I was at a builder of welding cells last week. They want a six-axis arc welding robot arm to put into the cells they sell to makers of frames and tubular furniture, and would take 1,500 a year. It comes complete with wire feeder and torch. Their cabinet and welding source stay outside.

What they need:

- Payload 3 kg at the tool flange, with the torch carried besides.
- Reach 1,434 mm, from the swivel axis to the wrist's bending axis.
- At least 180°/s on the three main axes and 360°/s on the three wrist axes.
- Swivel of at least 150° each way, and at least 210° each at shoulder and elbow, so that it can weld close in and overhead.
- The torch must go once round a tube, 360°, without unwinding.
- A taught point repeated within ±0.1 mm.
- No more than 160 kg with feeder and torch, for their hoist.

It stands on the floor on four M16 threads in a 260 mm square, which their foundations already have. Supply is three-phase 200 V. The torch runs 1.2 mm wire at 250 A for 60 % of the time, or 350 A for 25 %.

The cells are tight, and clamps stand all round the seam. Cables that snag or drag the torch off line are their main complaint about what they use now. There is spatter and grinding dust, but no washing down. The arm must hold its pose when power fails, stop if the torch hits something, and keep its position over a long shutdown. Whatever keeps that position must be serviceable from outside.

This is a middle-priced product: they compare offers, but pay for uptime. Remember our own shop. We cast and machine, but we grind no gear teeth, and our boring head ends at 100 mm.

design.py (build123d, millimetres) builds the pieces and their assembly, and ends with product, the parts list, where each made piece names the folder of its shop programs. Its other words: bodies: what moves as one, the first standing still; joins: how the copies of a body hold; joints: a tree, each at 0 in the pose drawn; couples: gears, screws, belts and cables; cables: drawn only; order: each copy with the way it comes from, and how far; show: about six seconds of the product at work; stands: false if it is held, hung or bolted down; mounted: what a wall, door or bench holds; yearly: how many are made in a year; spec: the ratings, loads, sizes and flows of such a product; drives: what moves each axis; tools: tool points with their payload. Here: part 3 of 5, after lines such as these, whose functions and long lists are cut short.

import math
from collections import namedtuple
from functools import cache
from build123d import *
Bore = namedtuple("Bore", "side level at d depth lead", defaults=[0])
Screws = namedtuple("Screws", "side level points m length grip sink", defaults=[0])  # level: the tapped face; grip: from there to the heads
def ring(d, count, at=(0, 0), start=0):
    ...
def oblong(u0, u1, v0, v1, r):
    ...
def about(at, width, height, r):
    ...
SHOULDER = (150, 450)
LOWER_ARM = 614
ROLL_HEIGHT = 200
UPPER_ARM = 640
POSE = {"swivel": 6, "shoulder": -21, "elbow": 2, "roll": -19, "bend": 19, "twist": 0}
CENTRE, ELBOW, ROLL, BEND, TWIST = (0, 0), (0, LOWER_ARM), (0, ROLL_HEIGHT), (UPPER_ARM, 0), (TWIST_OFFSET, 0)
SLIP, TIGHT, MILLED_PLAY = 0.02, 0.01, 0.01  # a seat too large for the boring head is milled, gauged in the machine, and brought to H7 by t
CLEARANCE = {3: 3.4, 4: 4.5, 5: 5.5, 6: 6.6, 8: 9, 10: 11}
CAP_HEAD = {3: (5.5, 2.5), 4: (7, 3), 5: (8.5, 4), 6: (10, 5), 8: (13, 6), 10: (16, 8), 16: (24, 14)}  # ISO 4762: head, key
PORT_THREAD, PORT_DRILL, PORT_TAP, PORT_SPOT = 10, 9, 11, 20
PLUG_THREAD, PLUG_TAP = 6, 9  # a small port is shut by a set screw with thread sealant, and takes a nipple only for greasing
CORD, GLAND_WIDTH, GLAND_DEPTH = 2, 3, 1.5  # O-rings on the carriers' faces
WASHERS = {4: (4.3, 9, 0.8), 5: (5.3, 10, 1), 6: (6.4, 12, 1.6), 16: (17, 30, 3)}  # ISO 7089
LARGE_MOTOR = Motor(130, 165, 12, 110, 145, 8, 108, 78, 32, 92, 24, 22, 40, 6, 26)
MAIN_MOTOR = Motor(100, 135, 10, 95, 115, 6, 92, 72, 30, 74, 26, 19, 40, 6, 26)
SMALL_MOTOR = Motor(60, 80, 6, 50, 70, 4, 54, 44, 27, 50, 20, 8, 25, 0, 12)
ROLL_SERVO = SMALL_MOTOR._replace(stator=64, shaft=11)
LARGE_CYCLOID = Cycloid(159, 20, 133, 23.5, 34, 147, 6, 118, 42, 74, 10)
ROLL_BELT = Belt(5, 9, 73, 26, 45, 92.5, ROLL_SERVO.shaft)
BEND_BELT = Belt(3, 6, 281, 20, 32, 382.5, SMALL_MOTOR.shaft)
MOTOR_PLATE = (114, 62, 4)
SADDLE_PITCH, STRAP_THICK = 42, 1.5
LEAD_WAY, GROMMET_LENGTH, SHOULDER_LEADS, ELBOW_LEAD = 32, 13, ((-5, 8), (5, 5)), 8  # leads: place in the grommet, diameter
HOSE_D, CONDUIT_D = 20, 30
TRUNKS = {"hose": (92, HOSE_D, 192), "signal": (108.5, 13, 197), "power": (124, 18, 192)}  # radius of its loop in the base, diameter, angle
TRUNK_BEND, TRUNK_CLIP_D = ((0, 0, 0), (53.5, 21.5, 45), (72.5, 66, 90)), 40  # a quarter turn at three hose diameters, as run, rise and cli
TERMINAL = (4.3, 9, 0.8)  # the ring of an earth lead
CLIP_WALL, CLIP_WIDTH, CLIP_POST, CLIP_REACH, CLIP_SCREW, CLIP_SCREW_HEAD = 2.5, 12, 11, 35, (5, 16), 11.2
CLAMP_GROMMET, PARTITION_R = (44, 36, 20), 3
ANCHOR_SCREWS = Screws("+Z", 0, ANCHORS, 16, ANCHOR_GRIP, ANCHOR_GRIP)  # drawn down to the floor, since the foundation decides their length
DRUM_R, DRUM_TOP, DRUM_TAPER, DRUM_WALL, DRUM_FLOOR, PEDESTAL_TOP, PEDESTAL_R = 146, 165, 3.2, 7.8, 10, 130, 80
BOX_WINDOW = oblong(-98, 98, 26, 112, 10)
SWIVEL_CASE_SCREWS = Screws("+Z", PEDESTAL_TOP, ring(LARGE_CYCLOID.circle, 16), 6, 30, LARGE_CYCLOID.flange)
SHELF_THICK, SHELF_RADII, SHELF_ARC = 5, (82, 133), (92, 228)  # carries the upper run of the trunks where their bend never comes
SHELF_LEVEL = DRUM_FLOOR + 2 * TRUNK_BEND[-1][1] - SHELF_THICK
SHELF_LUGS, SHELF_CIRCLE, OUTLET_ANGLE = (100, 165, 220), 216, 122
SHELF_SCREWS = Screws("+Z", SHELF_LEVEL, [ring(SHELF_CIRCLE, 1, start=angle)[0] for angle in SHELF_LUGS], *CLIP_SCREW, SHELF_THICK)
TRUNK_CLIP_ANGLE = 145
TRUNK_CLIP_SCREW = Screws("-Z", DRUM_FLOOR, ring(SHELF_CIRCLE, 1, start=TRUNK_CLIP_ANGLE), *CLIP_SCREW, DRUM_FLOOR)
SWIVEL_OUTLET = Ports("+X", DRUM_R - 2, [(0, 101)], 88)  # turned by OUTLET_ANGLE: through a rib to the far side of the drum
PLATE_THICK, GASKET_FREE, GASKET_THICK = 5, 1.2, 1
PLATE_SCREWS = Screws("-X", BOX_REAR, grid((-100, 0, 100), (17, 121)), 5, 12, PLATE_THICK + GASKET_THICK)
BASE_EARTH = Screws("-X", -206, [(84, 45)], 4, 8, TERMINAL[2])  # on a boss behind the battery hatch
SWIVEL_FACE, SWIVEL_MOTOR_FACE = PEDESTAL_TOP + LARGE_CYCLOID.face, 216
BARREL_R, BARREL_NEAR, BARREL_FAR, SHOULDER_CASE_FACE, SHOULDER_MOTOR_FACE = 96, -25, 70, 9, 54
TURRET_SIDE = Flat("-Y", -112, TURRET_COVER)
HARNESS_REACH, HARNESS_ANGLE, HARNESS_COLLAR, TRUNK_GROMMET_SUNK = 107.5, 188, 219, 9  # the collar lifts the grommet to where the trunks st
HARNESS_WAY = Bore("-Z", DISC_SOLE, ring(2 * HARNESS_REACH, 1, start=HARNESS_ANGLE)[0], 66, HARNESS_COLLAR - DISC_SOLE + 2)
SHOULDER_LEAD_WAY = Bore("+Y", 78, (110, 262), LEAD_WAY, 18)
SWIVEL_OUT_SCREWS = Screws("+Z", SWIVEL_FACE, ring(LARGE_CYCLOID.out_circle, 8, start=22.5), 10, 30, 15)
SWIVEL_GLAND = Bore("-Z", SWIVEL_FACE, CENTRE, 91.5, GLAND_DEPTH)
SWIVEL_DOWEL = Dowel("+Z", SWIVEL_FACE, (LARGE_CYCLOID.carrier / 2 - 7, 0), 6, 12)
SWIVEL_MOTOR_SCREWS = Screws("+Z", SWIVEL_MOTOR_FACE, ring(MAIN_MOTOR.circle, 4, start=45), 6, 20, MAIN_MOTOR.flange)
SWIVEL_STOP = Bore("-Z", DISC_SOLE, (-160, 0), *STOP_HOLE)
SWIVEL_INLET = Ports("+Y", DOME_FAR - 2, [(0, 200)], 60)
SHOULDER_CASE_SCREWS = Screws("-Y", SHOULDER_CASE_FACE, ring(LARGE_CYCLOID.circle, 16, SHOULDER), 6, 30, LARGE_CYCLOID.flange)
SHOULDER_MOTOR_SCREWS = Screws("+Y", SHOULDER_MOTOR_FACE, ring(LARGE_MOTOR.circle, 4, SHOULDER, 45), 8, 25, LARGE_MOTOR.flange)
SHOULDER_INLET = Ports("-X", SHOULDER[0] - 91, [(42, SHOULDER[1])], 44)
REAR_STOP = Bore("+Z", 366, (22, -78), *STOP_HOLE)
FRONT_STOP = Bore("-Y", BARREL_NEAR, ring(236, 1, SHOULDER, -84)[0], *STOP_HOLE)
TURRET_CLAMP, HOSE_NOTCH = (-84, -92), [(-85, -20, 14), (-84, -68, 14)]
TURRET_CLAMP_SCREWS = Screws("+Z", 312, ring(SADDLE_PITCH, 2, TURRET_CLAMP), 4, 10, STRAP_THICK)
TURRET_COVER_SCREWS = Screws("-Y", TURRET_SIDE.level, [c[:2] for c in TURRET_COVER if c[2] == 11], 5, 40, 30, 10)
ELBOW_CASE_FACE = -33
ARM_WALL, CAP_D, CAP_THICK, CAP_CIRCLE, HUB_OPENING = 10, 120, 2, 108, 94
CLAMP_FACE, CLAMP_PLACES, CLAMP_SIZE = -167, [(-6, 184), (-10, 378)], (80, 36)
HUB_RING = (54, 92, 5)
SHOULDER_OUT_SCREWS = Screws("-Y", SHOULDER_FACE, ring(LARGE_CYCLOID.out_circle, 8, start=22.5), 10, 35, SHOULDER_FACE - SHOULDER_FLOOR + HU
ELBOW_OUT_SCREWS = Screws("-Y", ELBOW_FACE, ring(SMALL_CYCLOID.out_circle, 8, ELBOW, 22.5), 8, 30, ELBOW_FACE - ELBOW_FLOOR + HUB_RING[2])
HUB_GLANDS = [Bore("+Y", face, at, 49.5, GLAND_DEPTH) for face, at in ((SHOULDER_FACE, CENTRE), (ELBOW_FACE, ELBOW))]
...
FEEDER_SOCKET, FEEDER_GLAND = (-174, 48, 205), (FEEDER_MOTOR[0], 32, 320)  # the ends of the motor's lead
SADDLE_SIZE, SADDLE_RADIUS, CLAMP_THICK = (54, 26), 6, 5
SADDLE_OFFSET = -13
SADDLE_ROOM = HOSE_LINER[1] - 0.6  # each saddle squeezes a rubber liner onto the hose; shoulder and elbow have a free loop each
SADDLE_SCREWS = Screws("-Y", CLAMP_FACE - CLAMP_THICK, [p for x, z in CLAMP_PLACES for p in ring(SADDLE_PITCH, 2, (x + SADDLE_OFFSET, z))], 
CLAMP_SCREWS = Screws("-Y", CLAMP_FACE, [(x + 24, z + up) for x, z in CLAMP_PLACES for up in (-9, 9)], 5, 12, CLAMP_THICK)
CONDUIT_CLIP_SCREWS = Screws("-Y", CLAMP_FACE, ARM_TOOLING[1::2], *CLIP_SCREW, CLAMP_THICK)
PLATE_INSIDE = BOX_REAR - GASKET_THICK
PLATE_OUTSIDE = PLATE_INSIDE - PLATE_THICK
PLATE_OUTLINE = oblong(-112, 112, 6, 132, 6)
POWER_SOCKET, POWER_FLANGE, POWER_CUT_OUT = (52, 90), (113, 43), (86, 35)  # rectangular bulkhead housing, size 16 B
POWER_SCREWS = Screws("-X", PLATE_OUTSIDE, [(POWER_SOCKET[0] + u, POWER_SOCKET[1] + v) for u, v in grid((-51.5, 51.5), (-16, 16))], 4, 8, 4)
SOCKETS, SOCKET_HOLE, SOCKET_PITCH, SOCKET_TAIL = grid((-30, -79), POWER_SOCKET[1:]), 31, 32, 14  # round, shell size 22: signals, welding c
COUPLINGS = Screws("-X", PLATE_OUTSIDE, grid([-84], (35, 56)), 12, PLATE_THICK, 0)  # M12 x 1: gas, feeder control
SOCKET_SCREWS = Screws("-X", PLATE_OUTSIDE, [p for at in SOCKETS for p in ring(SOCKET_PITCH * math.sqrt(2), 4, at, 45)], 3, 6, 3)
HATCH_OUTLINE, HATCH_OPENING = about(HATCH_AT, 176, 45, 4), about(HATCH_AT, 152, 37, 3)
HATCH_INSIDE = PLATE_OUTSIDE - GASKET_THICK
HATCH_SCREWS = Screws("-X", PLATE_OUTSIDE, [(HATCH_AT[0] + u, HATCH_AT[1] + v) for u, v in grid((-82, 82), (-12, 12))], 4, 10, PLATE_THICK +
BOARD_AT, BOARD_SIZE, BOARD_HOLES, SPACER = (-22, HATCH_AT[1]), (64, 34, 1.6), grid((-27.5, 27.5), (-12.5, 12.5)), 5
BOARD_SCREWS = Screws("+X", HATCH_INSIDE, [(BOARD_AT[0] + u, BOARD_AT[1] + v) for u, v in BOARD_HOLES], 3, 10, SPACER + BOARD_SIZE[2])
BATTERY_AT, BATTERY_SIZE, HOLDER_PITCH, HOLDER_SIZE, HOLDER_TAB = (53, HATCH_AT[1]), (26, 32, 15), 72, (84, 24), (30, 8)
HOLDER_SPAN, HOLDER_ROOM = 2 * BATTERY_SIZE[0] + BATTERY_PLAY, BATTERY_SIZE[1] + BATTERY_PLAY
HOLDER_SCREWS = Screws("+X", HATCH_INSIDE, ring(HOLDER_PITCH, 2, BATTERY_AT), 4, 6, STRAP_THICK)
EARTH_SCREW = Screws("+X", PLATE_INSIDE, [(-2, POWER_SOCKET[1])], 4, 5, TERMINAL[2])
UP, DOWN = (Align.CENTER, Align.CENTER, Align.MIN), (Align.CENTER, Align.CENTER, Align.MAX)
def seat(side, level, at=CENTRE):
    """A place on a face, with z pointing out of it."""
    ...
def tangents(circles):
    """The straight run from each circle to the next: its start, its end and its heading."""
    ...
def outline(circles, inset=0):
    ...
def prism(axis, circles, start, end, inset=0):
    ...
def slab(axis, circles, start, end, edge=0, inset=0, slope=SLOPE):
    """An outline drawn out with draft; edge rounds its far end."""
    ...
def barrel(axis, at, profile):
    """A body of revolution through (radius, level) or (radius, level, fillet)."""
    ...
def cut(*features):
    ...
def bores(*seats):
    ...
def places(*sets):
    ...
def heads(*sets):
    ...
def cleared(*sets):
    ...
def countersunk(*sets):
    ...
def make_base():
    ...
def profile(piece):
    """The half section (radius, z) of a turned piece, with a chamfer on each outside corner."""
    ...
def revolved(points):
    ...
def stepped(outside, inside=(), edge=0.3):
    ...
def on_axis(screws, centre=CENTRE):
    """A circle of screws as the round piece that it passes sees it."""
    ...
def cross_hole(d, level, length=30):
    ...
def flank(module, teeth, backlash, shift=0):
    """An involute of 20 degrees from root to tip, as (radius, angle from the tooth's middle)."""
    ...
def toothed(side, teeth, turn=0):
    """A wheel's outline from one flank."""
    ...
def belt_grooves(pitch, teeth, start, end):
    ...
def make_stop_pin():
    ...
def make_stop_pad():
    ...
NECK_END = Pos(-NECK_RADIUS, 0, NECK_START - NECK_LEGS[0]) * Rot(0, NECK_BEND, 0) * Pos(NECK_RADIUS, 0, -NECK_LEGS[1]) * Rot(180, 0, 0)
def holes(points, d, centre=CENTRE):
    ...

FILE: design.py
def hub_cap(screws, centre):
    with BuildPart() as cap:
        Cylinder(CAP_D / 2, CAP_THICK, align=UP)
        holes(screws.points, CLEARANCE[screws.m], centre)
    return cap.part


def make_hub_cap():
    return hub_cap(CAP_SCREWS[0], CENTRE)


def make_elbow_cap():
    return hub_cap(CAP_SCREWS[1], ELBOW)


def pressure_ring(size, screws, centre=CENTRE):
    bore, od, thick = size
    with BuildPart() as plate:
        Cylinder(od / 2, thick, align=UP)
        Hole(bore / 2)
        holes(screws.points, CLEARANCE[screws.m], centre)
    return plate.part


def make_shoulder_pressure_ring():
    return pressure_ring(HUB_RING, SHOULDER_OUT_SCREWS)


def make_elbow_pressure_ring():
    return pressure_ring(HUB_RING, ELBOW_OUT_SCREWS, ELBOW)


def make_bend_pressure_ring():
    return pressure_ring(BEND_RING, BEND_OUT_SCREWS)


def make_cable_shelf():
    (inner, outer), (start, end) = SHELF_RADII, SHELF_ARC
    with BuildPart() as shelf:
        with BuildSketch(Plane.XZ.rotated((0, 0, start))) as section:
            with Locations((inner, 0)):
                Rectangle(outer - inner, SHELF_THICK, align=Align.MIN)
        revolve(section.sketch, Axis.Z, end - start)
        fillet(shelf.edges().filter_by(Axis.Z), 6)
        cut(countersunk(SHELF_SCREWS._replace(level=0)))
    return shelf.part


def make_clamp_ring():
    with BuildPart() as clamp:
        Cylinder(CLAMP_RING[1] / 2, CLAMP_RING[2], align=UP)
        Hole(CLAMP_RING[0] / 2)
    return clamp.part


def make_connector_plate():
    with BuildPart() as plate:
        extrude(outline(PLATE_OUTLINE), PLATE_THICK)
        holes(PLATE_SCREWS.points, CLEARANCE[5])
        holes(SOCKETS, SOCKET_HOLE)
        for opening in (about(POWER_SOCKET, *POWER_CUT_OUT, 3), HATCH_OPENING):
            extrude(outline(opening), PLATE_THICK, mode=Mode.SUBTRACT)
        for screws in (POWER_SCREWS, SOCKET_SCREWS, COUPLINGS, HATCH_SCREWS, EARTH_SCREW):
            holes(screws.points, screws.m)
    return plate.part


def make_battery_hatch():
    with BuildPart() as hatch:
        extrude(outline(HATCH_OUTLINE), PLATE_THICK)
        holes(HATCH_SCREWS.points, CLEARANCE[HATCH_SCREWS.m])
        for screws in (BOARD_SCREWS, HOLDER_SCREWS):
            holes(screws.points, screws.m)
    return hatch.part


def make_hatch_gasket():
    with BuildPart() as gasket:
        extrude(outline(HATCH_OUTLINE), GASKET_FREE)
        extrude(outline(HATCH_OPENING), GASKET_FREE, mode=Mode.SUBTRACT)
        holes(HATCH_SCREWS.points, CLEARANCE[HATCH_SCREWS.m])
    return gasket.part


def make_plate_gasket():
    with BuildPart() as gasket:
        extrude(outline(PLATE_OUTLINE), GASKET_FREE)
        extrude(outline(BOX_WINDOW), GASKET_FREE, mode=Mode.SUBTRACT)
        holes(PLATE_SCREWS.points, CLEARANCE[5])
    return gasket.part


def motor_plate(circles, screws, motor, slot_angle):
    with BuildPart() as plate:
        with BuildSketch():
            add(outline(circles))
            with Locations(*[(u - motor[0], v - motor[1]) for u, v in screws.points]):
                SlotCenterToCenter(PLATE_SLOT, CLEARANCE[4], slot_angle, mode=Mode.SUBTRACT)
        extrude(amount=MOTOR_PLATE[2])
        Hole(SMALL_MOTOR.spigot / 2 + 0.15)
        holes(SMALL_MOTOR_SCREWS.points, SMALL_MOTOR.screw)
    return plate.part


def make_roll_motor_plate():
    return motor_plate(ROLL_PLATE, ROLL_PLATE_SCREWS, ROLL_MOTOR, 90)


def make_wrist_motor_plate():
    return motor_plate(about(CENTRE, *MOTOR_PLATE[:2], 8), MOTOR_PLATE_SCREWS[0], TWIST_MOTOR, 0)


PLATE_CLIP_SCREW = on_axis(CONDUIT_CLIP_SCREWS._replace(level=0, points=CONDUIT_CLIP_SCREWS.points[:1]), CLAMP_PLACES[0])


def make_clamp_plate():
    with BuildPart() as plate:
        extrude(outline(about(CENTRE, *CLAMP_SIZE, 3)), CLAMP_THICK)
        holes(CLAMP_SCREWS.points[:2], CLEARANCE[5], CLAMP_PLACES[0])
        holes(SADDLE_SCREWS.points[:2], SADDLE_SCREWS.m, CLAMP_PLACES[0])
        cut(countersunk(PLATE_CLIP_SCREW))
    return plate.part


def strap(size, span, height, radius, pitch):
    """A hat section over something span wide and height high."""
    t, half = STRAP_THICK, span / 2
    with BuildPart() as hat:
        with BuildSketch(Plane.XZ) as section:
            Polygon((0, height), (half, height), (half, 0), (size[0] / 2, 0), (size[0] / 2, t), (half + t, t), (half + t, height + t), (0, height + t), align=None)
            for corner, r in (((half, height), radius), ((half + t, height + t), radius + t), ((half, 0), 2 * t), ((half + t, t), t)):
                fillet(section.vertices().sort_by_distance(corner)[0], r)
            mirror(about=Plane.YZ)
        extrude(amount=size[1] / 2, both=True)
        holes(ring(pitch, 2), CLEARANCE[4])
    return hat.part


SADDLE = (SADDLE_SIZE, SADDLE_ROOM, SADDLE_ROOM, SADDLE_RADIUS, SADDLE_PITCH)
HOLDER = (HOLDER_SIZE, HOLDER_SPAN, BATTERY_SIZE[2], STRAP_THICK, HOLDER_PITCH)


def make_hose_saddle():
    return strap(*SADDLE)


def make_battery_holder():
    t, length, height, (width, drop) = STRAP_THICK, HOLDER_ROOM, BATTERY_SIZE[2], HOLDER_TAB
    with BuildPart() as holder:
        add(strap(*HOLDER))
        with BuildSketch(Plane.YZ) as tabs:
            Polygon((0, height), (length / 2, height), (length / 2, height - drop), (length / 2 + t, height - drop), (length / 2 + t, height + t), (0, height + t), align=None)
            for corner, r in (((length / 2, height), t), ((length / 2 + t, height + t), 2 * t)):
                fillet(tabs.vertices().sort_by_distance(corner)[0], r)
            mirror(about=Plane.YZ)
        extrude(amount=width / 2, both=True)
    return holder.part


def make_feeder_bracket():
    x, z, t = BRACKET_SCREWS.level, BRACKET_FLOOR, PLATE_THICK
    with BuildPart() as bracket:
        with BuildSketch(Plane.XZ) as section:
            Polygon((x, BRACKET_TOP), (x - t, BRACKET_TOP), (x - t, z), (BRACKET_END, z), (BRACKET_END, z - t), (x, z - t), align=None)
            fillet(section.vertices().sort_by_distance((x - t, z))[0], t)
            fillet(section.vertices().sort_by_distance((x, z - t))[0], 2 * t)
        extrude(amount=BRACKET_WIDTH / 2, both=True)
        cut(cleared(BRACKET_SCREWS), bores(Bore("-X", x - t, ROLL, BRACKET_HOLE, t), *(Bore("+Z", z, at, FEEDER_HOLE, t) for at in FEEDER_SCREWS.points)))
    return bracket.part


def make_feeder_insulator():
    with BuildPart() as sheet:
        extrude(outline(FEEDER_PLAN, -2), INSULATOR_THICK)
        holes(FEEDER_SCREWS.points, CLEARANCE[6])
    return sheet.part


def make_battery_board():
    with BuildPart() as board:
        Box(*BOARD_SIZE, align=UP)
        holes(BOARD_HOLES, 3.2)
    return board.part


# Bought units and standard parts, to their outer sizes. Motors, reducers and feeder are built to the robot maker's order, and their mounting sizes are estimates

def motor_levels(motor):
    """Where the stator, the brake and the encoder end, counted from the flange's face."""
    stator = motor.flange + motor.stator
    return stator, stator + motor.brake, stator + motor.brake + motor.encoder


def motor_sockets(motor):
    """The mouths of the power socket and of the encoder socket."""
    stator, brake, end = motor_levels(motor)
    return [seat("+X", motor.body / 2 + motor.socket / 4, (0, level)) for level in (stator - motor.socket / 2 - 4, (brake + end) / 2)]


def socket_boss(motor, k):
    with Locations(motor_sockets(motor)[k]):
        Cylinder(0.42 * motor.socket, motor.socket / 4 + (motor.body - motor.encoder_d) / 2 + 3, align=DOWN)
        Cylinder(0.3 * motor.socket, motor.socket / 4, align=DOWN, mode=Mode.SUBTRACT)


def make_motor_stator(motor):
    end = motor_levels(motor)[0]
    with BuildPart() as stator:
        with BuildSketch():
            Rectangle(motor.frame, motor.frame)
            Circle(motor.corners / 2, mode=Mode.INTERSECT)
            with PolarLocations(motor.circle / 2, 4, 45):
                Circle(CLEARANCE[motor.screw] / 2, mode=Mode.SUBTRACT)
        extrude(amount=motor.flange)
        ribbed(motor, motor.flange, end)
        groove = [(motor.spigot - SLIP, -5, -4), (motor.spigot - 2.4, -4, -2), (motor.spigot - SLIP, -2, 0)]
        stepped(groove if motor.key else [(motor.spigot - SLIP, -3, 0)])
        socket_boss(motor, 0)
        with Locations((0, 0, motor.flange + 6)):
            Cylinder(0.28 * motor.body + 0.5, motor.stator - 14, align=UP, mode=Mode.SUBTRACT)
        Hole(motor.shaft / 2 + 0.03)
    return stator.part


def ribbed(motor, start, end):
    with BuildSketch(Plane.XY.offset(start)) as section:
        Circle(motor.body / 2)
        with PolarLocations(0.51 * motor.body, 14, 180 / 14):
            Circle(0.05 * motor.body, mode=Mode.SUBTRACT)
    extrude(section.sketch, end - start)


def make_motor_rotor(motor):
    stator, brake, end = motor_levels(motor)
    drum, d = (motor.flange + 7, stator - 9), motor.shaft
    with BuildPart() as rotor:
        stepped([(d, -motor.reach, drum[0]), (0.56 * motor.body, *drum), (d, drum[1], stator + 1), (0.7 * motor.body, stator + 1, stator + 5), (d, stator + 5, brake + 6), (0.5 * motor.encoder_d, brake + 6, brake + 8)])
        if motor.key:
            with Locations((d / 2 - 0.5, 0, 2 - motor.reach)):
                Box(motor.key, motor.key, 25, align=UP)
            with Locations((0, 0, -motor.reach)):
                Cylinder(3, 14, align=UP, mode=Mode.SUBTRACT)
        else:
            shaft_flat(d, -motor.reach, 20)
    return rotor.part


def shaft_flat(d, start, length, depth=FLAT_DEPTH):
    with Locations((d / 2, 0, start)):
        Box(2 * depth, d, length, align=UP, mode=Mode.SUBTRACT)


def make_motor_brake(motor):
    start, end, _ = motor_levels(motor)
    with BuildPart() as brake:
        ribbed(motor, start, end)
        with Locations((0, 0, start)):
            Cylinder(0.35 * motor.body + 1, 5.3, align=UP, mode=Mode.SUBTRACT)
            Hole(motor.shaft / 2 + 0.5)
    return brake.part


def make_motor_encoder(motor):
    _, start, end = motor_levels(motor)
    with BuildPart() as encoder:
        add(barrel("Z", CENTRE, [(0.3 * motor.encoder_d, start), (motor.encoder_d / 2, start), (motor.encoder_d / 2, end, 4), (0, end), (0, end - 6), (0.3 * motor.encoder_d, end - 6)]))
        socket_boss(motor, 1)
    return encoder.part


def plug_length(motor):
    return 30 if motor.key else 8


def make_motor_plug(motor):
    d, length = motor.socket, plug_length(motor)
    with BuildPart() as plug:
        stepped([(0.6 * d, -d / 4, 0), (0.9 * d, 0, 0.4 * length), (0.75 * d, 0.4 * length, 0.8 * length), (0.55 * d, 0.8 * length, length)])
    return plug.part


ANGLED_OUTLET = seat("+X", 7, (0, 4.5))


def make_angled_plug():
    d = SMALL_MOTOR.socket
    with BuildPart() as plug:
        stepped([(0.6 * d, -d / 4, 0), (0.9 * d, 0, plug_length(SMALL_MOTOR))])
        with Locations(ANGLED_OUTLET):
            Cylinder(0.25 * d, 7, align=DOWN)
    return plug.part


MAIN_BEARINGS, MAIN_BEARING_WIDTH, PLANETS, CASE_O_RING = (-14, 13), 9, (2, 16), -19


def make_cycloid_case(unit):
    bore, spigot = unit.carrier + 0.6, unit.spigot - SLIP
    with BuildPart() as case:
        stepped([(spigot, -unit.depth, CASE_O_RING - 1.3), (spigot - 3.2, CASE_O_RING - 1.3, CASE_O_RING + 1.3), (spigot, CASE_O_RING + 1.3, 0), (unit.od, 0, unit.flange), (spigot, unit.flange, unit.nose)],
                [(bore, -unit.depth, unit.nose - 6), (unit.carrier + 10, unit.nose - 6, unit.nose)])
        with Locations(*[(0, 0, z) for z in MAIN_BEARINGS]):
            Cylinder(unit.carrier / 2 + 3.5, MAIN_BEARING_WIDTH, align=UP, mode=Mode.SUBTRACT)
        holes(ring(unit.circle, 16), CLEARANCE[unit.screw])
    return case.part


def make_cycloid_carrier(unit):
    d, (low, high) = unit.carrier - SLIP, [(z - 0.03, z + MAIN_BEARING_WIDTH + 0.03) for z in MAIN_BEARINGS]
    with BuildPart() as carrier:
        stepped([(d, -unit.depth, low[0]), (d - 12.04, *low), (d, low[1], high[0]), (d - 12.04, *high), (d, high[1], unit.face)],
                [(38, -unit.depth, PLANETS[0]), (20.4, *PLANETS), (38, PLANETS[1], unit.face)], 0.5)
        with Locations((0, 0, unit.face)):
            with PolarLocations(unit.out_circle / 2, 8, 22.5):
                Hole(unit.out_screw / 2, 18)
            with Locations((unit.carrier / 2 - 7, 0)):
                Hole(3, 6)
    return carrier.part


def make_main_bearing(unit):
    return make_ring(unit.carrier - 12, unit.carrier + 7, MAIN_BEARING_WIDTH)


def make_cycloid_seal(unit):
    return make_lip_seal(unit.carrier, unit.carrier + 10, 6)


def make_input_pinion(motor, tip):
    """Keyed on the motor's shaft; its teeth end at tip, below the motor's face."""
    with BuildPart() as pinion:
        stepped([(20, tip, -motor.reach - 4), (motor.shaft + 12, -motor.reach - 4, -8)], [(11, tip, -motor.reach - PINION_GRIP), (6.6, -motor.reach - PINION_GRIP, -motor.reach), (motor.shaft, -motor.reach, -8)])
        with Locations((motor.shaft / 2 - 0.3, 0, -motor.reach)):
            Box(motor.key, motor.key, motor.reach, align=UP, mode=Mode.SUBTRACT)
    return pinion.part


PINION_GRIP = 10
PINION_SCREW = Screws("-Z", -MAIN_MOTOR.reach, [CENTRE], 6, 20, PINION_GRIP)


def threaded(*sets):
    for screws in sets:
        with Locations(*[place * Pos(0, 0, 1) for place in places(screws)]):
            Cylinder(screws.m / 2, screws.length - screws.grip + 2, align=DOWN, mode=Mode.SUBTRACT)


LINER_PIN_SEAT = Rot(0, 0, LINER_TURN) * seat("+Y", LINER_D / 2 - LINER_PIN[1], (0, LINER_PIN[2]))


def make_roll_reducer_housing():
    with BuildPart() as housing:
        stepped([(ROLL_REDUCER_OD, -47, ROLL_REAR), (ROLL_REDUCER_BODY - SLIP, ROLL_REAR, LINER_REAR), (LINER_D - 2 * LINER_WALL - 0.2, LINER_REAR, 4)],
                [(64.1, -47, -30.1), (77, -30.1, -17.9), (64.1, -17.9, -8), (88, -8, 4)])
        holes(ROLL_CASE_SCREWS.points, CLEARANCE[4], ROLL)
        with Locations(LINER_PIN_SEAT):
            Cylinder(LINER_PIN[0] / 2, LINER_PIN[1], align=UP, mode=Mode.SUBTRACT)
    return housing.part


def make_roll_reducer_output():
    with BuildPart() as output:
        stepped([(87.9, -7.9, 4.1), (ROLL_FLANGE, 4.1, ROLL_OUTPUT)], [(ROLL_REDUCER_BORE, -7.9, 5), (56, 5, 8), (ROLL_PILOT, 8, ROLL_OUTPUT)])
        threaded(ROLL_OUT_SCREWS)
    return output.part

def make_roll_wave_generator():
    with BuildPart() as shaft:
        stepped([(64 - SLIP, ROLL_INPUT_END, -30), (76, -30, -18), (64 - SLIP, -18, -8.5)], [(ROLL_REDUCER_BORE, ROLL_INPUT_END, -8.5)])
        threaded(ROLL_PULLEY_SCREWS)
    return shaft.part


BEND_THREADS = BEND_OUT_SCREWS._replace(side="-Z")


def make_bend_reducer_housing():
    with BuildPart() as housing:
        stepped([(BEND_REDUCER_BODY - SLIP, 46, POCKET_SEAT), (BEND_REDUCER_OD, POCKET_SEAT, 60), (50, 60, 61.5)], [(BEND_OUTPUT_D + 0.1, 46, 49), (50.1, 49, 52.1), (41, 52.1, 58.1), (8.06, 58.1, 61.5)])
        with Locations((0, 0, 60)):
            holes(BEND_CASE_SCREWS.points, CLEARANCE[3], BEND)
    return housing.part


def make_bend_reducer_output():
    with BuildPart() as output:
        stepped([(BEND_OUTPUT_D - SLIP, BEND_OUTPUT, 49.05), (50, 49.05, 52.05)])
        threaded(BEND_THREADS)
    return output.part


def make_bend_wave_generator():
    with BuildPart() as shaft:
        stepped([(40, 52.5, 58), (8, 58, PULLEY_TOP)])
        shaft_flat(BEND_BELT.bore, PULLEY_TOP - 12, 12)
    return shaft.part


HUB_LENGTH, HUB_WALL, RIM_THICK = 7, 4, 1.2


def make_timing_pulley(belt, teeth):
    """Hub first, with one set screw; the large ones have no rims."""
    d, length = teeth * belt.pitch / math.pi - 2 * TOOTH_FORM[belt.pitch][0], HUB_LENGTH + belt.width + 4
    rim = RIM_THICK * (teeth == belt.small)
    with BuildPart() as pulley:
        with Locations((0, 0, HUB_LENGTH)):
            Cylinder(d / 2, length - HUB_LENGTH, align=UP)
        belt_grooves(belt.pitch, teeth, HUB_LENGTH, length)
        Cylinder(belt.bore / 2 + HUB_WALL, HUB_LENGTH, align=UP)
        if rim:
            with Locations((0, 0, HUB_LENGTH), (0, 0, length - rim)):
                Cylinder(d / 2 + 2, rim, align=UP)
        Hole(belt.bore / 2)
        with Locations(hub_screw(belt)):
            Hole(2, 5)
    return pulley.part


def hub_screw(belt):
    return seat("+X", belt.bore / 2 - FLAT_DEPTH + HUB_WALL, (0, HUB_LENGTH / 2))


def make_timing_belt(belt):
    """Round the small pulley at the origin and the large one on x; teeth are drawn on the free runs only"""
    land, back, depth, width = TOOTH_FORM[belt.pitch]
    line = [(x, 0, teeth * belt.pitch / math.tau) for x, teeth in ((0, belt.small), (belt.centres, belt.large))]
    runs, edges = tangents([(x, y, r - land) for x, y, r in line]), []
    for (a, b, _), (c, _, _), (x, _, r), way in zip(runs, runs[::-1], line[::-1], (1, -1)):
        along = (b - a).normalized()
        inward = Vector(-along.Y, along.X) * (depth - 0.15)
        middles = [a + along * belt.pitch * k for k in range(4, int((b - a).length / belt.pitch) - 3)]
        points = [a, *(m + along * width * u + inward * h for m in middles for u, h in ((-0.5, 0), (-0.25, 1), (0.25, 1), (0.5, 0))), b]
        edges += [*Wire.make_polygon(points, close=False).edges(), Edge.make_three_point_arc(b, (x + way * (r - land), 0), c)]
    with BuildPart() as loop:
        extrude(Face(outline(line, -back).wire(), [Wire(edges)]), belt.width, dir=(0, 0, 1), clean=False)
    return loop.part


def make_bevel_gear(teeth, mate, bore, hub, back, pin, turn=0):
    """Straight teeth, with the cone's apex at the origin and the hub toward +z."""
    cone, m = math.atan2(teeth, mate), BEVEL_MODULE
    r, heel, equal = m * teeth / 2, m * mate / 2, teeth / math.cos(cone)
    toe = 1 - BEVEL_FACE / math.hypot(r, heel)

    def on_back(height, scale=1):
        return scale * (r + height * math.cos(cone)), scale * (heel - height * math.sin(cone))

    side = [(u * heel / z, a * radius / u) for radius, a in flank(m, equal, BEVEL_BACKLASH) for u, z in [on_back(radius - m * equal / 2)]]
    root, front = on_back(-1.8 * m), on_back(-1.8 * m, toe)
    with BuildPart() as gear:
        add(Solid.make_loft([Pos(0, 0, heel * s) * toothed([(u * s, a) for u, a in side], teeth, turn) for s in (0.5, 1.3)], ruled=True))
        add(barrel("Z", CENTRE, [(0, front[1]), front, on_back(1.3 * m, toe), on_back(1.3 * m), root, (0, root[1])]), mode=Mode.INTERSECT)
        with Locations((0, 0, root[1])):
            Cylinder(hub / 2, back - root[1], align=UP)
        Hole(bore / 2)
        cross_hole(CROSS_PIN, pin, hub + 1)
    return gear.part


def make_ring(bore, od, width):
    with BuildPart() as hoop:
        stepped([(od, 0, width)], [(bore, 0, width)] if bore else (), min(0.3, width / 5))
    return hoop.part


def make_outer_ring(bore, od, width):
    return make_ring(bore + 0.7 * (od - bore), od, width) + Pos(0, 0, 0.25 * width) * make_ring(bore + 0.2 * (od - bore), od - 1, 0.5 * width)


def make_inner_ring(bore, od, width):
    shoulder, race, low, high = bore + 0.3 * (od - bore), bore + 0.2 * (od - bore) - 0.06, 0.25 * width - 0.03, 0.75 * width + 0.03
    with BuildPart() as inner:
        stepped([(shoulder, 0, low), (race, low, high), (shoulder, high, width)], [(bore, 0, width)])
    return inner.part


def make_lip_seal(bore, od, width):
    with BuildPart() as seal:
        revolved([(bore / 2 + 0.8, 0), (od / 2, 0), (od / 2, width), (od / 2 - 1.2, width), (od / 2 - 1.2, 1.4), (bore / 2 + 2, 1.4), (bore / 2 + 1.4, 0.9 * width), (bore / 2, 0.9 * width), (bore / 2, 0.6 * width)])
    return seal.part


def make_o_ring(bore, cord):
    with BuildPart() as seal:
        Torus((bore + cord) / 2, cord / 2)
    return seal.part


def make_spring_pin(length):
    """ISO 8752, as it sits in its hole."""
    wall, taper, slot = 0.4, 0.45, 0.24
    with BuildPart() as pin:
        with Locations((0, 0, -length / 2)):
            Cylinder(CROSS_PIN / 2, length)
            chamfer(pin.edges().filter_by(GeomType.CIRCLE), taper, 0.5 * wall)
            Cylinder(CROSS_PIN / 2 - wall, length, mode=Mode.SUBTRACT)
        with Locations((0, -CROSS_PIN / 2, -length / 2)):
            Box(slot, CROSS_PIN, length, mode=Mode.SUBTRACT)
    return pin.part


def make_grommet(*leads):
    """A bore grips each lead; the slit by which it is laid in is left out"""
    with BuildPart() as grommet:
        stepped([(LEAD_WAY, 0, GROMMET_LENGTH)], edge=1)
        for across, d in leads:
            holes([(across, 0)], d)
    return grommet.part


def make_trunk_grommet():
    """Its lip lies on the turret's collar, and its bores grip the three trunks."""
    d = HARNESS_WAY.d
    with BuildPart() as grommet:
        stepped([(d, -TRUNK_GROMMET_SUNK, 0), (d + 4, 0, 4)], edge=0.5)
        for reach, size, angle in TRUNKS.values():
            holes(ring(2 * reach, 1, start=angle), size, HARNESS_WAY.at)
    return grommet.part


def make_clamp_grommet():
    width, height, length = CLAMP_GROMMET
    with BuildPart() as grommet:
        Box(length, width, height + 0.5, align=UP)
        holes(ring(width, 2, start=90), 2 * PARTITION_R - 1)
        cross_hole(CONDUIT_D, height / 2)
    return grommet.part


def make_cable_tie(bore):
    """Drawn shut, with its tail cut off."""
    with BuildPart() as tie:
        Cylinder(bore / 2 + TIE_THICK, TIE_WIDTH)
        with Locations((bore / 2 + 2.5, 0)):
            Box(5, 8, 8)
        Hole(bore / 2)
    return tie.part


CLIP_THREAD = Screws("-Z", 0, [CENTRE], *CLIP_SCREW, 4)


def make_conduit_clip(bore):
    """Its rubber lining and its latch are left out"""
    with BuildPart() as clip:
        Cylinder(CLIP_POST / 2, CLIP_REACH, align=UP)
        with Locations((0, 0, CLIP_REACH)):
            Cylinder(bore / 2 + CLIP_WALL, CLIP_WIDTH, rotation=(0, 90, 0))
        cross_hole(bore, CLIP_REACH)
        threaded(CLIP_THREAD)
    return clip.part


def make_feeder_bush():
    with BuildPart() as bush:
        stepped([(FEEDER_HOLE - 0.2, 0.2 - PLATE_THICK, 0), (16, 0, FEEDER_BUSH_FLANGE)], [(6.2, 0.2 - PLATE_THICK, FEEDER_BUSH_FLANGE)], 0.2)
    return bush.part


def make_circlip():
    with BuildPart() as clip:
        add(make_ring(21, CIRCLIP_GROOVE.d, 1.2))
        Box(30, 5, 4, align=(Align.MIN, Align.CENTER, Align.CENTER), mode=Mode.SUBTRACT)
    return clip.part


def hexagon(across, start, end, mode=Mode.ADD):
    with BuildSketch(Plane.XY.offset(start)) as section:
        RegularPolygon(across / 2, 6, major_radius=False)
    extrude(section.sketch, end - start, mode=mode)


@cache
def make_cap_screw(m, length):
    with BuildPart() as screw:
        stepped([(m, -length, 0), (CAP_HEAD[m][0], 0, m)], edge=0.06 * m)
        hexagon(CAP_HEAD[m][1], 0.4 * m, m, Mode.SUBTRACT)
    return screw.part


def make_countersunk_screw(m, length):
    with BuildPart() as screw:
        revolved([(0, -length), (m / 2, -length), (m / 2, (m - CLIP_SCREW_HEAD) / 2), (CLIP_SCREW_HEAD / 2, 0), (0, 0)])
        hexagon(3, -2, 0, Mode.SUBTRACT)
    return screw.part


def make_set_screw(m, length, key):
    with BuildPart() as screw:
        stepped([(m, -length, 0)])
        hexagon(key, -length / 2, 0, Mode.SUBTRACT)
    return screw.part


def make_grease_nipple():
    with BuildPart() as nipple:
        revolved([(0, -5.5), (5, -5.5), (5, 0), (3, 4), (2.4, 6), (3.25, 7.5), (3.25, 9), (2, 10.5), (0, 10.5)])
        hexagon(11, 0, 3)
    return nipple.part


SENSOR_INLET, FEEDER_OUTLET = seat("+Z", SENSOR_TOP), seat("+X", POWER_BLOCK[2], ROLL) * Rot(0, 0, 180)
POWER_SCREW_SEAT = seat("+X", POWER_PIN[0] / 2 - POWER_FLAT[1] + POWER_SCREW[1], (0, POWER_SCREW_LEVEL))


def make_power_pin():
    (d, length), (_, low, high), (flat, depth) = POWER_PIN, POWER_GLAND, POWER_FLAT
    with BuildPart() as pin:
        stepped([(d - SLIP, -length, low), POWER_GLAND, (d - SLIP, high, 0), (POWER_FERRULE[0], 0, POWER_FERRULE[1])], [(POWER_BORE, -length, POWER_FERRULE[1])])
        shaft_flat(d, POWER_SCREW_LEVEL - flat / 2, flat, depth)
    return pin.part


def pin_socket(mouth):
    cut([mouth * hole for hole in bores(Bore("+Z", 0, CENTRE, POWER_PIN[0], POWER_PIN[1] + 0.5, 1))])
    with Locations(mouth * POWER_SCREW_SEAT * Pos(0, 0, 2)):
        Cylinder(POWER_SCREW[0] / 2, POWER_SCREW[1] + 4, align=DOWN, mode=Mode.SUBTRACT)


def make_shock_sensor():
    with BuildPart() as sensor:
        stepped([(44, -302, -296), (52, -296, -262), (44, -262, -256), (34, -256, -244), (42, -244, -238), (46, -238, MOUNT_FACE), (SENSOR_SPIGOT - SLIP, MOUNT_FACE, SENSOR_TOP)], edge=1)
        with Locations(*[Rot(0, 0, angle) * seat("+X", 22, (0, MOUNT_FACE - 6)) for angle in range(45, 360, 90)]):
            Cylinder(3.5, 4, align=UP)  # the heads of its own screws
        threaded(*SENSOR_SCREWS)
        pin_socket(SENSOR_INLET)
        with Locations(SENSOR_INLET):
            Hole(POWER_BORE / 2)
            with Locations(SENSOR_SOCKET):
                Hole(SENSOR_PLUG.outside[0][0] / 2, -SENSOR_PLUG.outside[0][1])
    return sensor.part


def make_sensor_plug():
    with BuildPart() as plug:
        revolved(profile(SENSOR_PLUG))
    return plug.part


def make_sensor_stem():
    bore, cord = STEM_O_RING
    with BuildPart() as stem:
        stepped([(STEM_D - SLIP, STEM_END, SENSOR_END), (30, SENSOR_END, -316), (38, -316, -311), (32, -311, -307), (40, -307, -302)], [(5, STEM_END, -302)])
        with Locations((-STEM_D / 2, 0, SENSOR_END)):
            Box(4, COLLAR_SLIT - 0.1, 3.5, align=DOWN)  # key
        with BuildSketch(Plane.XY.offset(STEM_END)):
            Circle(bore / 2 + cord + 0.25)
            Circle(bore / 2 - 0.25, mode=Mode.SUBTRACT)
        extrude(amount=STEM_GLAND, mode=Mode.SUBTRACT)
    return stem.part


def make_contact_tip():
    with BuildPart() as tip:
        revolved([(0.7, -8), (3, -8), (3, 0), (4, 0), (4, 24), (2.2, 32), (0.7, 32)])
    return tip.part


def wire_way():
    with Locations(seat("+X", 0, ROLL)):
        Cylinder(WIRE_WAY / 2, 300, align=DOWN, mode=Mode.SUBTRACT)


def make_feeder_drive():
    with BuildPart() as drive:
        add(prism("Z", FEEDER_PLAN, FEEDER_FOOT, FEEDER_TOP))
        add(prism("X", [(*ROLL, POWER_BLOCK[0] / 2)], *POWER_BLOCK[1:]), mode=Mode.SUBTRACT)
        with Locations(FEEDER_OUTLET * POWER_SCREW_SEAT * Pos(0, 0, -1)):
            Cylinder(CLEARANCE[POWER_SCREW[0]] / 2, 40, align=UP, mode=Mode.SUBTRACT)  # for the power pin's screw and its key
        wire_way()
        add(prism("Y", oblong(-149, POWER_BLOCK[1], 162, 230, 4), -50, 5), mode=Mode.SUBTRACT)
        with Locations(*[seat("-Y", 5, at) for at in FEED_ROLLS]):
            Cylinder(FEED_ROLL_D / 2, 10, align=UP)  # two pairs of rolls on the wire's line
            Cylinder(6, 24, align=UP)
        threaded(FEEDER_SCREWS, GEARBOX_SCREWS)
    return drive.part


def make_feeder_power_block():
    with BuildPart() as block:
        add(prism("X", [(*ROLL, POWER_BLOCK[0] / 2)], *POWER_BLOCK[1:]))
        pin_socket(FEEDER_OUTLET)
        wire_way()
    return block.part


def make_feeder_gearbox():
    with BuildPart() as gearbox:
        add(prism("Z", oblong(-190, -86, -52, 42, 8), FEEDER_TOP, 244))
        add(slab("Z", about(FEEDER_MOTOR, 82, 78, 22), 244, FEEDER_MOTOR_SCREWS.level, 4))
        cut(cleared(GEARBOX_SCREWS, INLET_SCREWS))
        threaded(FEEDER_MOTOR_SCREWS)
    return gearbox.part


def make_feeder_motor():
    foot = FEEDER_MOTOR_SCREWS.level
    with BuildPart() as motor:
        add(barrel("Z", FEEDER_MOTOR, [(0, foot), (34, foot), (34, 346), (35.5, 346), (35.5, 368, 8), (0, 368)]))
        add(prism("Z", about(FEEDER_MOTOR, 70, 70, 12), foot, foot + FEEDER_MOTOR_SCREWS.grip))
        with Locations(seat("+Y", FEEDER_GLAND[1], FEEDER_GLAND[::2])):
            Cylinder(6, 12, align=DOWN)  # cable gland
        cut(cleared(FEEDER_MOTOR_SCREWS))
    return motor.part


def make_feeder_inlet_block():
    with BuildPart() as block:
        add(prism("Z", oblong(-196, -152, -42, 38, 10), 148, FEEDER_TOP))
        add(slab("Z", about(GAS_VALVE, 44, 44, 16), 148, 98, 10))  # supply coupling
        add(barrel("Z", (-180, -46), [(0, 160), (7, 160, 2), (7, 232, 2), (0, 232)]))  # pressure lever
        with Locations(seat("-X", -196, ROLL)):
            Cylinder(9, 22, align=UP)  # wire inlet
        with Locations(seat("+Y", FEEDER_SOCKET[1], FEEDER_SOCKET[::2])):
            Cylinder(7, 12, align=DOWN)  # the motor's connector
        wire_way()
        threaded(INLET_SCREWS)
    return block.part


def make_panel_socket():
    with BuildPart() as socket:
        extrude(outline(about(CENTRE, 41, 41, 4)), 3)
        stepped([(SOCKET_HOLE - 1, -SOCKET_TAIL, 0), (34, 0, 20)], edge=0.8)
        holes(ring(SOCKET_PITCH * math.sqrt(2), 4, start=45), CLEARANCE[3])
        with Locations((0, 0, 20)):
            Hole(14.5, 11)
        with Locations((0, 14.5, 9)):
            Box(3, 3, 10, align=UP)  # key
    return socket.part


def make_power_socket():
    with BuildPart() as socket:
        extrude(outline(about(CENTRE, *POWER_FLANGE, 4)), POWER_SCREWS.grip)
        add([prism("Z", about(CENTRE, 93, POWER_FLANGE[1], 4), 0, 28), prism("Z", about(CENTRE, *POWER_CUT_OUT, 3), -SOCKET_TAIL, 0, 0.5)])
        add(prism("Z", about(CENTRE, *POWER_CUT_OUT, 3), 16, 28), mode=Mode.SUBTRACT)
        holes(POWER_SCREWS.points, CLEARANCE[POWER_SCREWS.m], POWER_SOCKET)
    return socket.part


def make_coupling():
    with BuildPart() as coupling:
        hexagon(14, 0, 5)
        stepped([(10, -SOCKET_TAIL, -PLATE_THICK - 1), (COUPLINGS.m, -PLATE_THICK - 1, 16)])
        Hole(2.5)
    return coupling.part


def make_junction():
    with BuildPart() as block:
        Box(*JUNCTION_SIZE[:2], 3, align=UP)
        with GridLocations(CONNECTOR_PITCH, 0, 4, 1):
            Box(12, *JUNCTION_SIZE[1:], align=UP)
        holes(ring(JUNCTION_PITCH, 2), CLEARANCE[4])
    return block.part


def make_harness_plug():
    """One corner of its nose is cut off, as a key."""
    width, length, nose, reach = HARNESS_PLUG
    with BuildPart() as plug:
        Box(nose, nose, reach, align=DOWN)
        chamfer(plug.edges().filter_by(Axis.Z).sort_by_distance((nose, nose, 0))[0], 2)
        extrude(outline(about(CENTRE, width, width, 2)), length)
    return plug.part


def make_elbow_connector_block():
    side = 3 * ELBOW_SOCKET_PITCH
    with BuildPart() as block:
        extrude(outline(about(ELBOW_JUNCTION, *JUNCTION_SIZE[:2], 3)), ELBOW_JUNCTION_SCREWS.grip)
        extrude(outline(about(ELBOW_BLOCK, side, side, 2)), JUNCTION_SIZE[2])
        holes(ELBOW_JUNCTION_SCREWS.points, CLEARANCE[4])
        cut([seat("-Z", 0, at) * make_harness_plug() for at in ELBOW_SOCKETS])
    return block.part


def make_battery_pack():
    with BuildPart() as pack:
        Box(*BATTERY_SIZE, align=UP)
        fillet(pack.edges(), 3)
    return pack.part



BASE_FRAME = Location()
TURRET_FRAME = Rot(0, 0, POSE["swivel"])
ARM_FRAME = TURRET_FRAME * Pos(SHOULDER[0], 0, SHOULDER[1]) * Rot(0, POSE["shoulder"], 0)
ELBOW_FRAME = ARM_FRAME * Pos(0, 0, LOWER_ARM) * Rot(0, -POSE["elbow"], 0)
UPPER_FRAME = ELBOW_FRAME * Pos(0, 0, ROLL_HEIGHT) * Rot(POSE["roll"], 0, 0)
WRIST_FRAME = UPPER_FRAME * Pos(UPPER_ARM, 0, 0) * Rot(0, -POSE["bend"], 0)
HEAD_FRAME = WRIST_FRAME * Pos(*TWIST)
TOOL_FRAME = HEAD_FRAME * Rot(0, 0, POSE["twist"])
TIP_FRAME = TOOL_FRAME * NECK_END
FRAMES = {"base": BASE_FRAME, "turret": TURRET_FRAME, "lower arm": ARM_FRAME, "elbow housing": ELBOW_FRAME, "upper arm": UPPER_FRAME, "wrist": WRIST_FRAME, "tool": TOOL_FRAME}

# Seats of the drives
AT_SWIVEL_CASE = seat("+Z", PEDESTAL_TOP)
AT_SWIVEL_CARRIER = TURRET_FRAME * AT_SWIVEL_CASE
AT_SHOULDER_CASE = TURRET_FRAME * seat("-Y", SHOULDER_CASE_FACE, SHOULDER)
AT_SHOULDER_CARRIER = ARM_FRAME * seat("-Y", SHOULDER_CASE_FACE)
AT_ELBOW_CASE = ELBOW_FRAME * seat("-Y", ELBOW_CASE_FACE)
AT_ELBOW_CARRIER = ARM_FRAME * seat("-Y", ELBOW_CASE_FACE, ELBOW)
AT_SWIVEL_MOTOR = TURRET_FRAME * seat("+Z", SWIVEL_MOTOR_FACE) * Rot(0, 0, 180)
AT_SHOULDER_MOTOR = TURRET_FRAME * seat("+Y", SHOULDER_MOTOR_FACE, SHOULDER) * Rot(0, 0, 90)
AT_ELBOW_MOTOR = ELBOW_FRAME * seat("+Y", ELBOW_MOTOR_FACE) * Rot(0, 0, 90)
AT_ROLL_MOTOR = ELBOW_FRAME * seat("+X", ROLL_REAR, ROLL_MOTOR)
AT_BEND_MOTOR = UPPER_FRAME * seat("-Y", POCKET_SEAT, BEND_MOTOR) * Rot(0, 0, 180)
AT_TWIST_MOTOR = UPPER_FRAME * seat("+Y", -POCKET_SEAT, TWIST_MOTOR) * Rot(0, 0, 180)
AT_MAIN_MOTORS, AT_WRIST_MOTORS = [AT_SWIVEL_MOTOR, AT_ELBOW_MOTOR], [AT_BEND_MOTOR, AT_TWIST_MOTOR]
AT_PLUGS = [place * mouth for place, motor in ((AT_SWIVEL_MOTOR, MAIN_MOTOR), (AT_SHOULDER_MOTOR, LARGE_MOTOR), (AT_ELBOW_MOTOR, MAIN_MOTOR)) for mouth in motor_sockets(motor)]
AT_ANGLED_PLUGS = [place * mouth * Rot(0, 0, turn) for place, motor, turn in ((AT_ROLL_MOTOR, ROLL_SERVO, 90), (AT_BEND_MOTOR, SMALL_MOTOR, 180), (AT_TWIST_MOTOR, SMALL_MOTOR, 0))
                   for mouth in motor_sockets(motor)]  # the leads lie close to their motor, and go through its window with it
AT_ROLL_FIXED, AT_ROLL = ELBOW_FRAME * seat("+X", 0, ROLL), UPPER_FRAME * seat("+X", 0)
AT_BEND_FIXED, AT_BEND = UPPER_FRAME * seat("+Y", 0, BEND), WRIST_FRAME * seat("+Y", 0)
AT_TRUNNION = WRIST_FRAME * seat("-Y", 0)
AT_PINION = WRIST_FRAME * Pos(*PINION) * Rot(0, 0, PINION_TURN)
ON_MOTOR_SHAFT = Pos(0, 0, POCKET_SEAT - PULLEY_TOP)
ON_SHAFT_END = Pos(0, 0, PULLEY_TOP) * Rot(180, 0, 0)
AT_PULLEYS = [AT_ROLL_MOTOR * seat("-Z", ROLL_BELT_PLANE - ROLL_REAR + HUB_LENGTH + ROLL_BELT.width / 2 + 2), AT_BEND_MOTOR * ON_MOTOR_SHAFT, AT_TWIST_MOTOR * ON_MOTOR_SHAFT, AT_BEND_FIXED * ON_SHAFT_END, AT_TRUNNION * ON_SHAFT_END]
AT_INLETS = [frame * places(port)[0] for frame, port in ((TURRET_FRAME, SWIVEL_INLET), (TURRET_FRAME, SHOULDER_INLET), (ELBOW_FRAME, ELBOW_INLET))]
AT_OUTLETS = [Rot(0, 0, OUTLET_ANGLE) * places(SWIVEL_OUTLET)[0], *(ARM_FRAME * place for place in places(*HUB_OUTLETS))]
AT_SMALL_PORTS = [ELBOW_FRAME * places(ROLL_PORT)[0], *(WRIST_FRAME * place for place in places(*WRIST_PORTS))]
AT_GLANDS = [frame * seat(*gland[:3]) * Pos(0, 0, -GLAND_DEPTH / 2) for frame, gland in zip((TURRET_FRAME, ARM_FRAME, ARM_FRAME), (SWIVEL_GLAND, *HUB_GLANDS))]
AT_WASHERS = [frame * place * Pos(0, 0, MOTOR_PLATE[2]) for frame, s in zip((ELBOW_FRAME, UPPER_FRAME, UPPER_FRAME), (ROLL_PLATE_SCREWS, *MOTOR_PLATE_SCREWS[::-1])) for place in places(s)]
AT_STOPS = [frame * seat(*stop[:3]) for frame, stop in ((TURRET_FRAME, SWIVEL_STOP), (TURRET_FRAME, FRONT_STOP), (ARM_FRAME, ELBOW_STOP), (TURRET_FRAME, REAR_STOP))]
AT_GROMMETS = [frame * seat(*hole[:3]) * Pos(0, 0, -2 - GROMMET_LENGTH) for frame, hole in ((TURRET_FRAME, SHOULDER_LEAD_WAY), *((ELBOW_FRAME, hole) for hole in ELBOW_LEAD_WAYS))]
AT_DOWELS = [frame * seat(*dowel[:3]) * Pos(0, 0, -dowel.length / 2) for frame, dowel in ((TURRET_FRAME, SWIVEL_DOWEL), (ARM_FRAME, SHOULDER_DOWEL), (ARM_FRAME, ELBOW_DOWEL), (TOOL_FRAME, TOOL_DOWEL))]
AT_SADDLES = [TURRET_FRAME * seat("+Z", TURRET_CLAMP_SCREWS.level, TURRET_CLAMP), *(ARM_FRAME * seat("-Y", SADDLE_SCREWS.level, (x + SADDLE_OFFSET, z)) for x, z in CLAMP_PLACES)]
AT_TRUNK_GROMMET = TURRET_FRAME * seat("+Z", HARNESS_COLLAR, HARNESS_WAY.at)
AT_CLAMP_GROMMETS = [frame * seat("-Y", face.level, (x, z)) * Rot(0, 0, heading) for frame, face, (x, z, heading) in ((TURRET_FRAME, TURRET_SIDE, TURRET_GRIP), (ELBOW_FRAME, HOUSING_SIDE, BOX_GRIP))]
AT_CLIPS = [seat("+Z", DRUM_FLOOR, TRUNK_CLIP_SCREW.points[0]) * Rot(0, 0, TRUNK_CLIP_ANGLE - 90), *(ARM_FRAME * seat("+Y", CLAMP_FACE, at) * Rot(0, 0, -90) for at in CONDUIT_CLIP_SCREWS.points)]
AT_CLIP_SCREWS = [*heads(TRUNK_CLIP_SCREW), *(ARM_FRAME * place for place in heads(CONDUIT_CLIP_SCREWS))]
AT_ELBOW_BLOCK = ELBOW_FRAME * seat("-Y", HOUSING_SIDE.level)
AT_HARNESS_PLUGS = [ELBOW_FRAME * seat("+Y", HOUSING_SIDE.level, at) for at in ELBOW_SOCKETS]
AT_POWER_PINS = [ELBOW_FRAME * FEEDER_OUTLET, TOOL_FRAME * SENSOR_INLET]
AT_FEEDER_BUSHES = [ELBOW_FRAME * seat("-Z", BRACKET_FLOOR - PLATE_THICK, at) for at in FEEDER_SCREWS.points]
AT_TERMINALS = [*places(EARTH_SCREW, BASE_EARTH), ARM_FRAME * places(ARM_EARTH)[0]]


def up(level):
    return Pos(0, 0, level)


def wrist_belt_seat(belt, motor, way):
    return UPPER_FRAME * seat("-Y", way * WRIST_BELT_PLANE + belt.width / 2, motor) * Rot(0, 0, math.degrees(math.asin(BELT_DROP / belt.centres)))

# Every set of cap screws: the body that it moves with, its frame and its holes
# Those of drives, bearings and hubs are class 12.9, tightened to torque with medium threadlocker, as are the set screws; the threadlocker is not listed as a join
SCREWS = {name: (body, frame[0] if frame else FRAMES[body], screws) for name, body, screws, *frame in [
    ("Swivel case screw", "base", SWIVEL_CASE_SCREWS), ("Anchor screw", "base", ANCHOR_SCREWS),
    ("Connector plate screw", "base", PLATE_SCREWS), ("Socket screw", "base", SOCKET_SCREWS), ("Power socket screw", "base", POWER_SCREWS),
    ("Board screw", "base", BOARD_SCREWS), ("Holder screw", "base", HOLDER_SCREWS), ("Hatch screw", "base", HATCH_SCREWS),
    ("Earth screw", "base", EARTH_SCREW), ("Base earth screw", "base", BASE_EARTH), ("Arm earth screw", "lower arm", ARM_EARTH),
    *zip(("Swivel stop screw", "Front stop screw", "Elbow stop screw", "Rear stop screw"), ("turret", "turret", "lower arm", "turret"), STOP_SCREWS),
    ("Turret screw", "turret", SWIVEL_OUT_SCREWS), ("Swivel motor screw", "turret", SWIVEL_MOTOR_SCREWS),
    ("Shoulder case screw", "turret", SHOULDER_CASE_SCREWS), ("Shoulder motor screw", "turret", SHOULDER_MOTOR_SCREWS), ("Turret saddle screw", "turret", TURRET_CLAMP_SCREWS),
    ("Turret cover screw", "turret", TURRET_COVER_SCREWS), ("Turret junction screw", "turret", TURRET_JUNCTION_SCREWS),
    ("Shoulder hub screw", "lower arm", SHOULDER_OUT_SCREWS), ("Elbow hub screw", "lower arm", ELBOW_OUT_SCREWS),
    ("Shoulder cap screw", "lower arm", CAP_SCREWS[0]), ("Elbow cap screw", "lower arm", CAP_SCREWS[1]),
    ("Clamp plate screw", "lower arm", CLAMP_SCREWS), ("Saddle screw", "lower arm", SADDLE_SCREWS),
    ("Elbow case screw", "elbow housing", ELBOW_CASE_SCREWS), ("Elbow motor screw", "elbow housing", ELBOW_MOTOR_SCREWS),
    ("Roll case screw", "elbow housing", ROLL_CASE_SCREWS), ("Roll plate screw", "elbow housing", ROLL_PLATE_SCREWS),
    ("Roll cover screw", "elbow housing", ROLL_COVER_SCREWS), ("Retainer screw", "elbow housing", RETAINER_SCREWS),
    ("Harness box screw", "elbow housing", HARNESS_BOX_SCREWS), ("Elbow junction screw", "elbow housing", ELBOW_JUNCTION_SCREWS),
    ("Bracket screw", "elbow housing", BRACKET_SCREWS), ("Feeder screw", "elbow housing", FEEDER_SCREWS),
    ("Feeder gearbox screw", "elbow housing", GEARBOX_SCREWS), ("Feeder motor screw", "elbow housing", FEEDER_MOTOR_SCREWS), ("Inlet block screw", "elbow housing", INLET_SCREWS),
    ("Roll motor screw", "elbow housing", SMALL_MOTOR_SCREWS, AT_ROLL_MOTOR), ("Roll pulley screw", "roll input", ROLL_PULLEY_SCREWS, AT_ROLL_FIXED),
    ("Roll shaft screw", "upper arm", ROLL_OUT_SCREWS, AT_ROLL), ("Upper arm screw", "upper arm", NECK_SCREWS),
    ("Near cover screw", "upper arm", SIDE_COVER_SCREWS[0]), ("Far cover screw", "upper arm", SIDE_COVER_SCREWS[1]),
    ("Twist plate screw", "upper arm", MOTOR_PLATE_SCREWS[0]), ("Bend plate screw", "upper arm", MOTOR_PLATE_SCREWS[1]),
    ("Bend motor screw", "upper arm", SMALL_MOTOR_SCREWS, AT_BEND_MOTOR), ("Twist motor screw", "upper arm", SMALL_MOTOR_SCREWS, AT_TWIST_MOTOR),
    ("Bend case screw", "upper arm", BEND_CASE_SCREWS), ("Bend output screw", "wrist", BEND_OUT_SCREWS),
    ("Trunnion screw", "wrist", TRUNNION_SCREWS), ("Head screw", "wrist", HEAD_SCREWS),
    ("Gear screw", "tool", GEAR_SCREWS), ("Tool screw", "tool", TOOL_SCREWS), ("Collar screw", "tool", COLLAR_SCREW),
    ("Near sensor screw", "tool", SENSOR_SCREWS[0]), ("Far sensor screw", "tool", SENSOR_SCREWS[1]),
    ("Swivel pinion screw", "swivel rotor", PINION_SCREW, AT_SWIVEL_MOTOR), ("Shoulder pinion screw", "shoulder rotor", PINION_SCREW, AT_SHOULDER_MOTOR),
    ("Elbow pinion screw", "elbow rotor", PINION_SCREW, AT_ELBOW_MOTOR)]}


def screwed(name):
    _, frame, screws = SCREWS[name]
    return [frame * place * make_cap_screw(screws.m, screws.length) for place in heads(screws)]


def washered(name):
    _, frame, screws = SCREWS[name]
    return [frame * place * up(-WASHERS[screws.m][2]) * make_ring(*WASHERS[screws.m]) for place in heads(screws)]


def each(seats, piece):
    return [place * piece for place in seats]


if __name__ == "__main__":
    assembly = Compound(children=[
        BASE_FRAME * make_base(),  # Base-1
        up(SHELF_LEVEL) * make_cable_shelf(),  # Cable shelf-1
        *each(heads(SHELF_SCREWS), make_countersunk_screw(*CLIP_SCREW)),  # Shelf screw
        AT_CLIPS[0] * make_conduit_clip(TRUNK_CLIP_D),  # Trunk clip-1
        *each(AT_CLIPS[1:], make_conduit_clip(CONDUIT_D)),  # Conduit clip
        *each(AT_CLIP_SCREWS, make_countersunk_screw(*CLIP_SCREW)),  # Clip screw
        seat("+X", PLATE_INSIDE) * make_plate_gasket(),  # Plate gasket-1
        seat("+X", PLATE_OUTSIDE) * make_connector_plate(),  # Connector plate-1
        seat("-X", PLATE_OUTSIDE, POWER_SOCKET) * make_power_socket(),  # Power socket-1
        seat("-X", PLATE_OUTSIDE, SOCKETS[0]) * make_panel_socket(),  # Signal socket-1
        seat("-X", PLATE_OUTSIDE, SOCKETS[1]) * make_panel_socket(),  # Welding socket-1
        places(COUPLINGS)[0] * make_coupling(),  # Gas coupling-1
        places(COUPLINGS)[1] * make_coupling(),  # Feeder socket-1
        *each(AT_TERMINALS, make_ring(*TERMINAL)),  # Earth terminal
        seat("+X", HATCH_INSIDE) * make_hatch_gasket(),  # Hatch gasket-1
        seat("+X", HATCH_INSIDE - PLATE_THICK) * make_battery_hatch(),  # Battery hatch-1
        *each(places(BOARD_SCREWS), make_ring(3.2, 6, SPACER)),  # Board spacer
        seat("+X", HATCH_INSIDE + SPACER, BOARD_AT) * make_battery_board(),  # Battery board-1
        *each([seat("+X", HATCH_INSIDE, at) for at in ring(BATTERY_SIZE[0], 2, BATTERY_AT)], make_battery_pack()),  # Battery pack
        seat("+X", HATCH_INSIDE, BATTERY_AT) * make_battery_holder(),  # Battery holder-1
        *each(AT_STOPS[:3], make_stop_pad()),  # Stop pad
        AT_STOPS[3] * make_stop_pad(),  # Rear stop pad-1
        *each(AT_STOPS, make_stop_pin()),  # Stop pin
        AT_TRUNK_GROMMET * make_trunk_grommet(),  # Trunk grommet-1
        *each(AT_CLAMP_GROMMETS, make_clamp_grommet()),  # Clamp grommet
        AT_GROMMETS[0] * make_grommet(*SHOULDER_LEADS),  # Twin grommet-1
        *each(AT_GROMMETS[1:], make_grommet((0, ELBOW_LEAD))),  # Grommet
        AT_GLANDS[0] * make_o_ring(SWIVEL_GLAND.d - CORD, CORD),  # Turret O-ring-1
        *each(AT_GLANDS[1:], make_o_ring(HUB_GLANDS[0].d - CORD, CORD)),  # Hub O-ring
        *each(AT_WASHERS, make_ring(*WASHERS[4])),  # Slot washer
        *washered("Upper arm screw"),  # Neck washer
        *washered("Feeder screw"),  # Feeder washer
        *washered("Anchor screw"),  # Anchor washer
        *each(AT_INLETS, make_grease_nipple()),  # Grease nipple
        *each(AT_OUTLETS, make_set_screw(PORT_THREAD, 8, 5)),  # Vent plug
        *each(AT_SMALL_PORTS, make_set_screw(PLUG_THREAD, 6, 3)),  # Grease plug
        *each(AT_DOWELS[:3], make_ring(0, SWIVEL_DOWEL.d, SWIVEL_DOWEL.length)),  # Carrier dowel

        AT_SWIVEL_CASE * make_cycloid_case(LARGE_CYCLOID),  # Swivel reducer case-1
        AT_SWIVEL_CARRIER * make_cycloid_carrier(LARGE_CYCLOID),  # Swivel reducer carrier-1
        *each([AT_SWIVEL_CASE * up(z) for z in MAIN_BEARINGS], make_main_bearing(LARGE_CYCLOID)),  # Swivel main bearing
        AT_SWIVEL_CASE * seat("-Z", LARGE_CYCLOID.nose) * make_cycloid_seal(LARGE_CYCLOID),  # Swivel lip seal-1
        AT_SWIVEL_CASE * up(CASE_O_RING) * make_o_ring(LARGE_CYCLOID.spigot - 3.5, 2),  # Swivel reducer O-ring-1
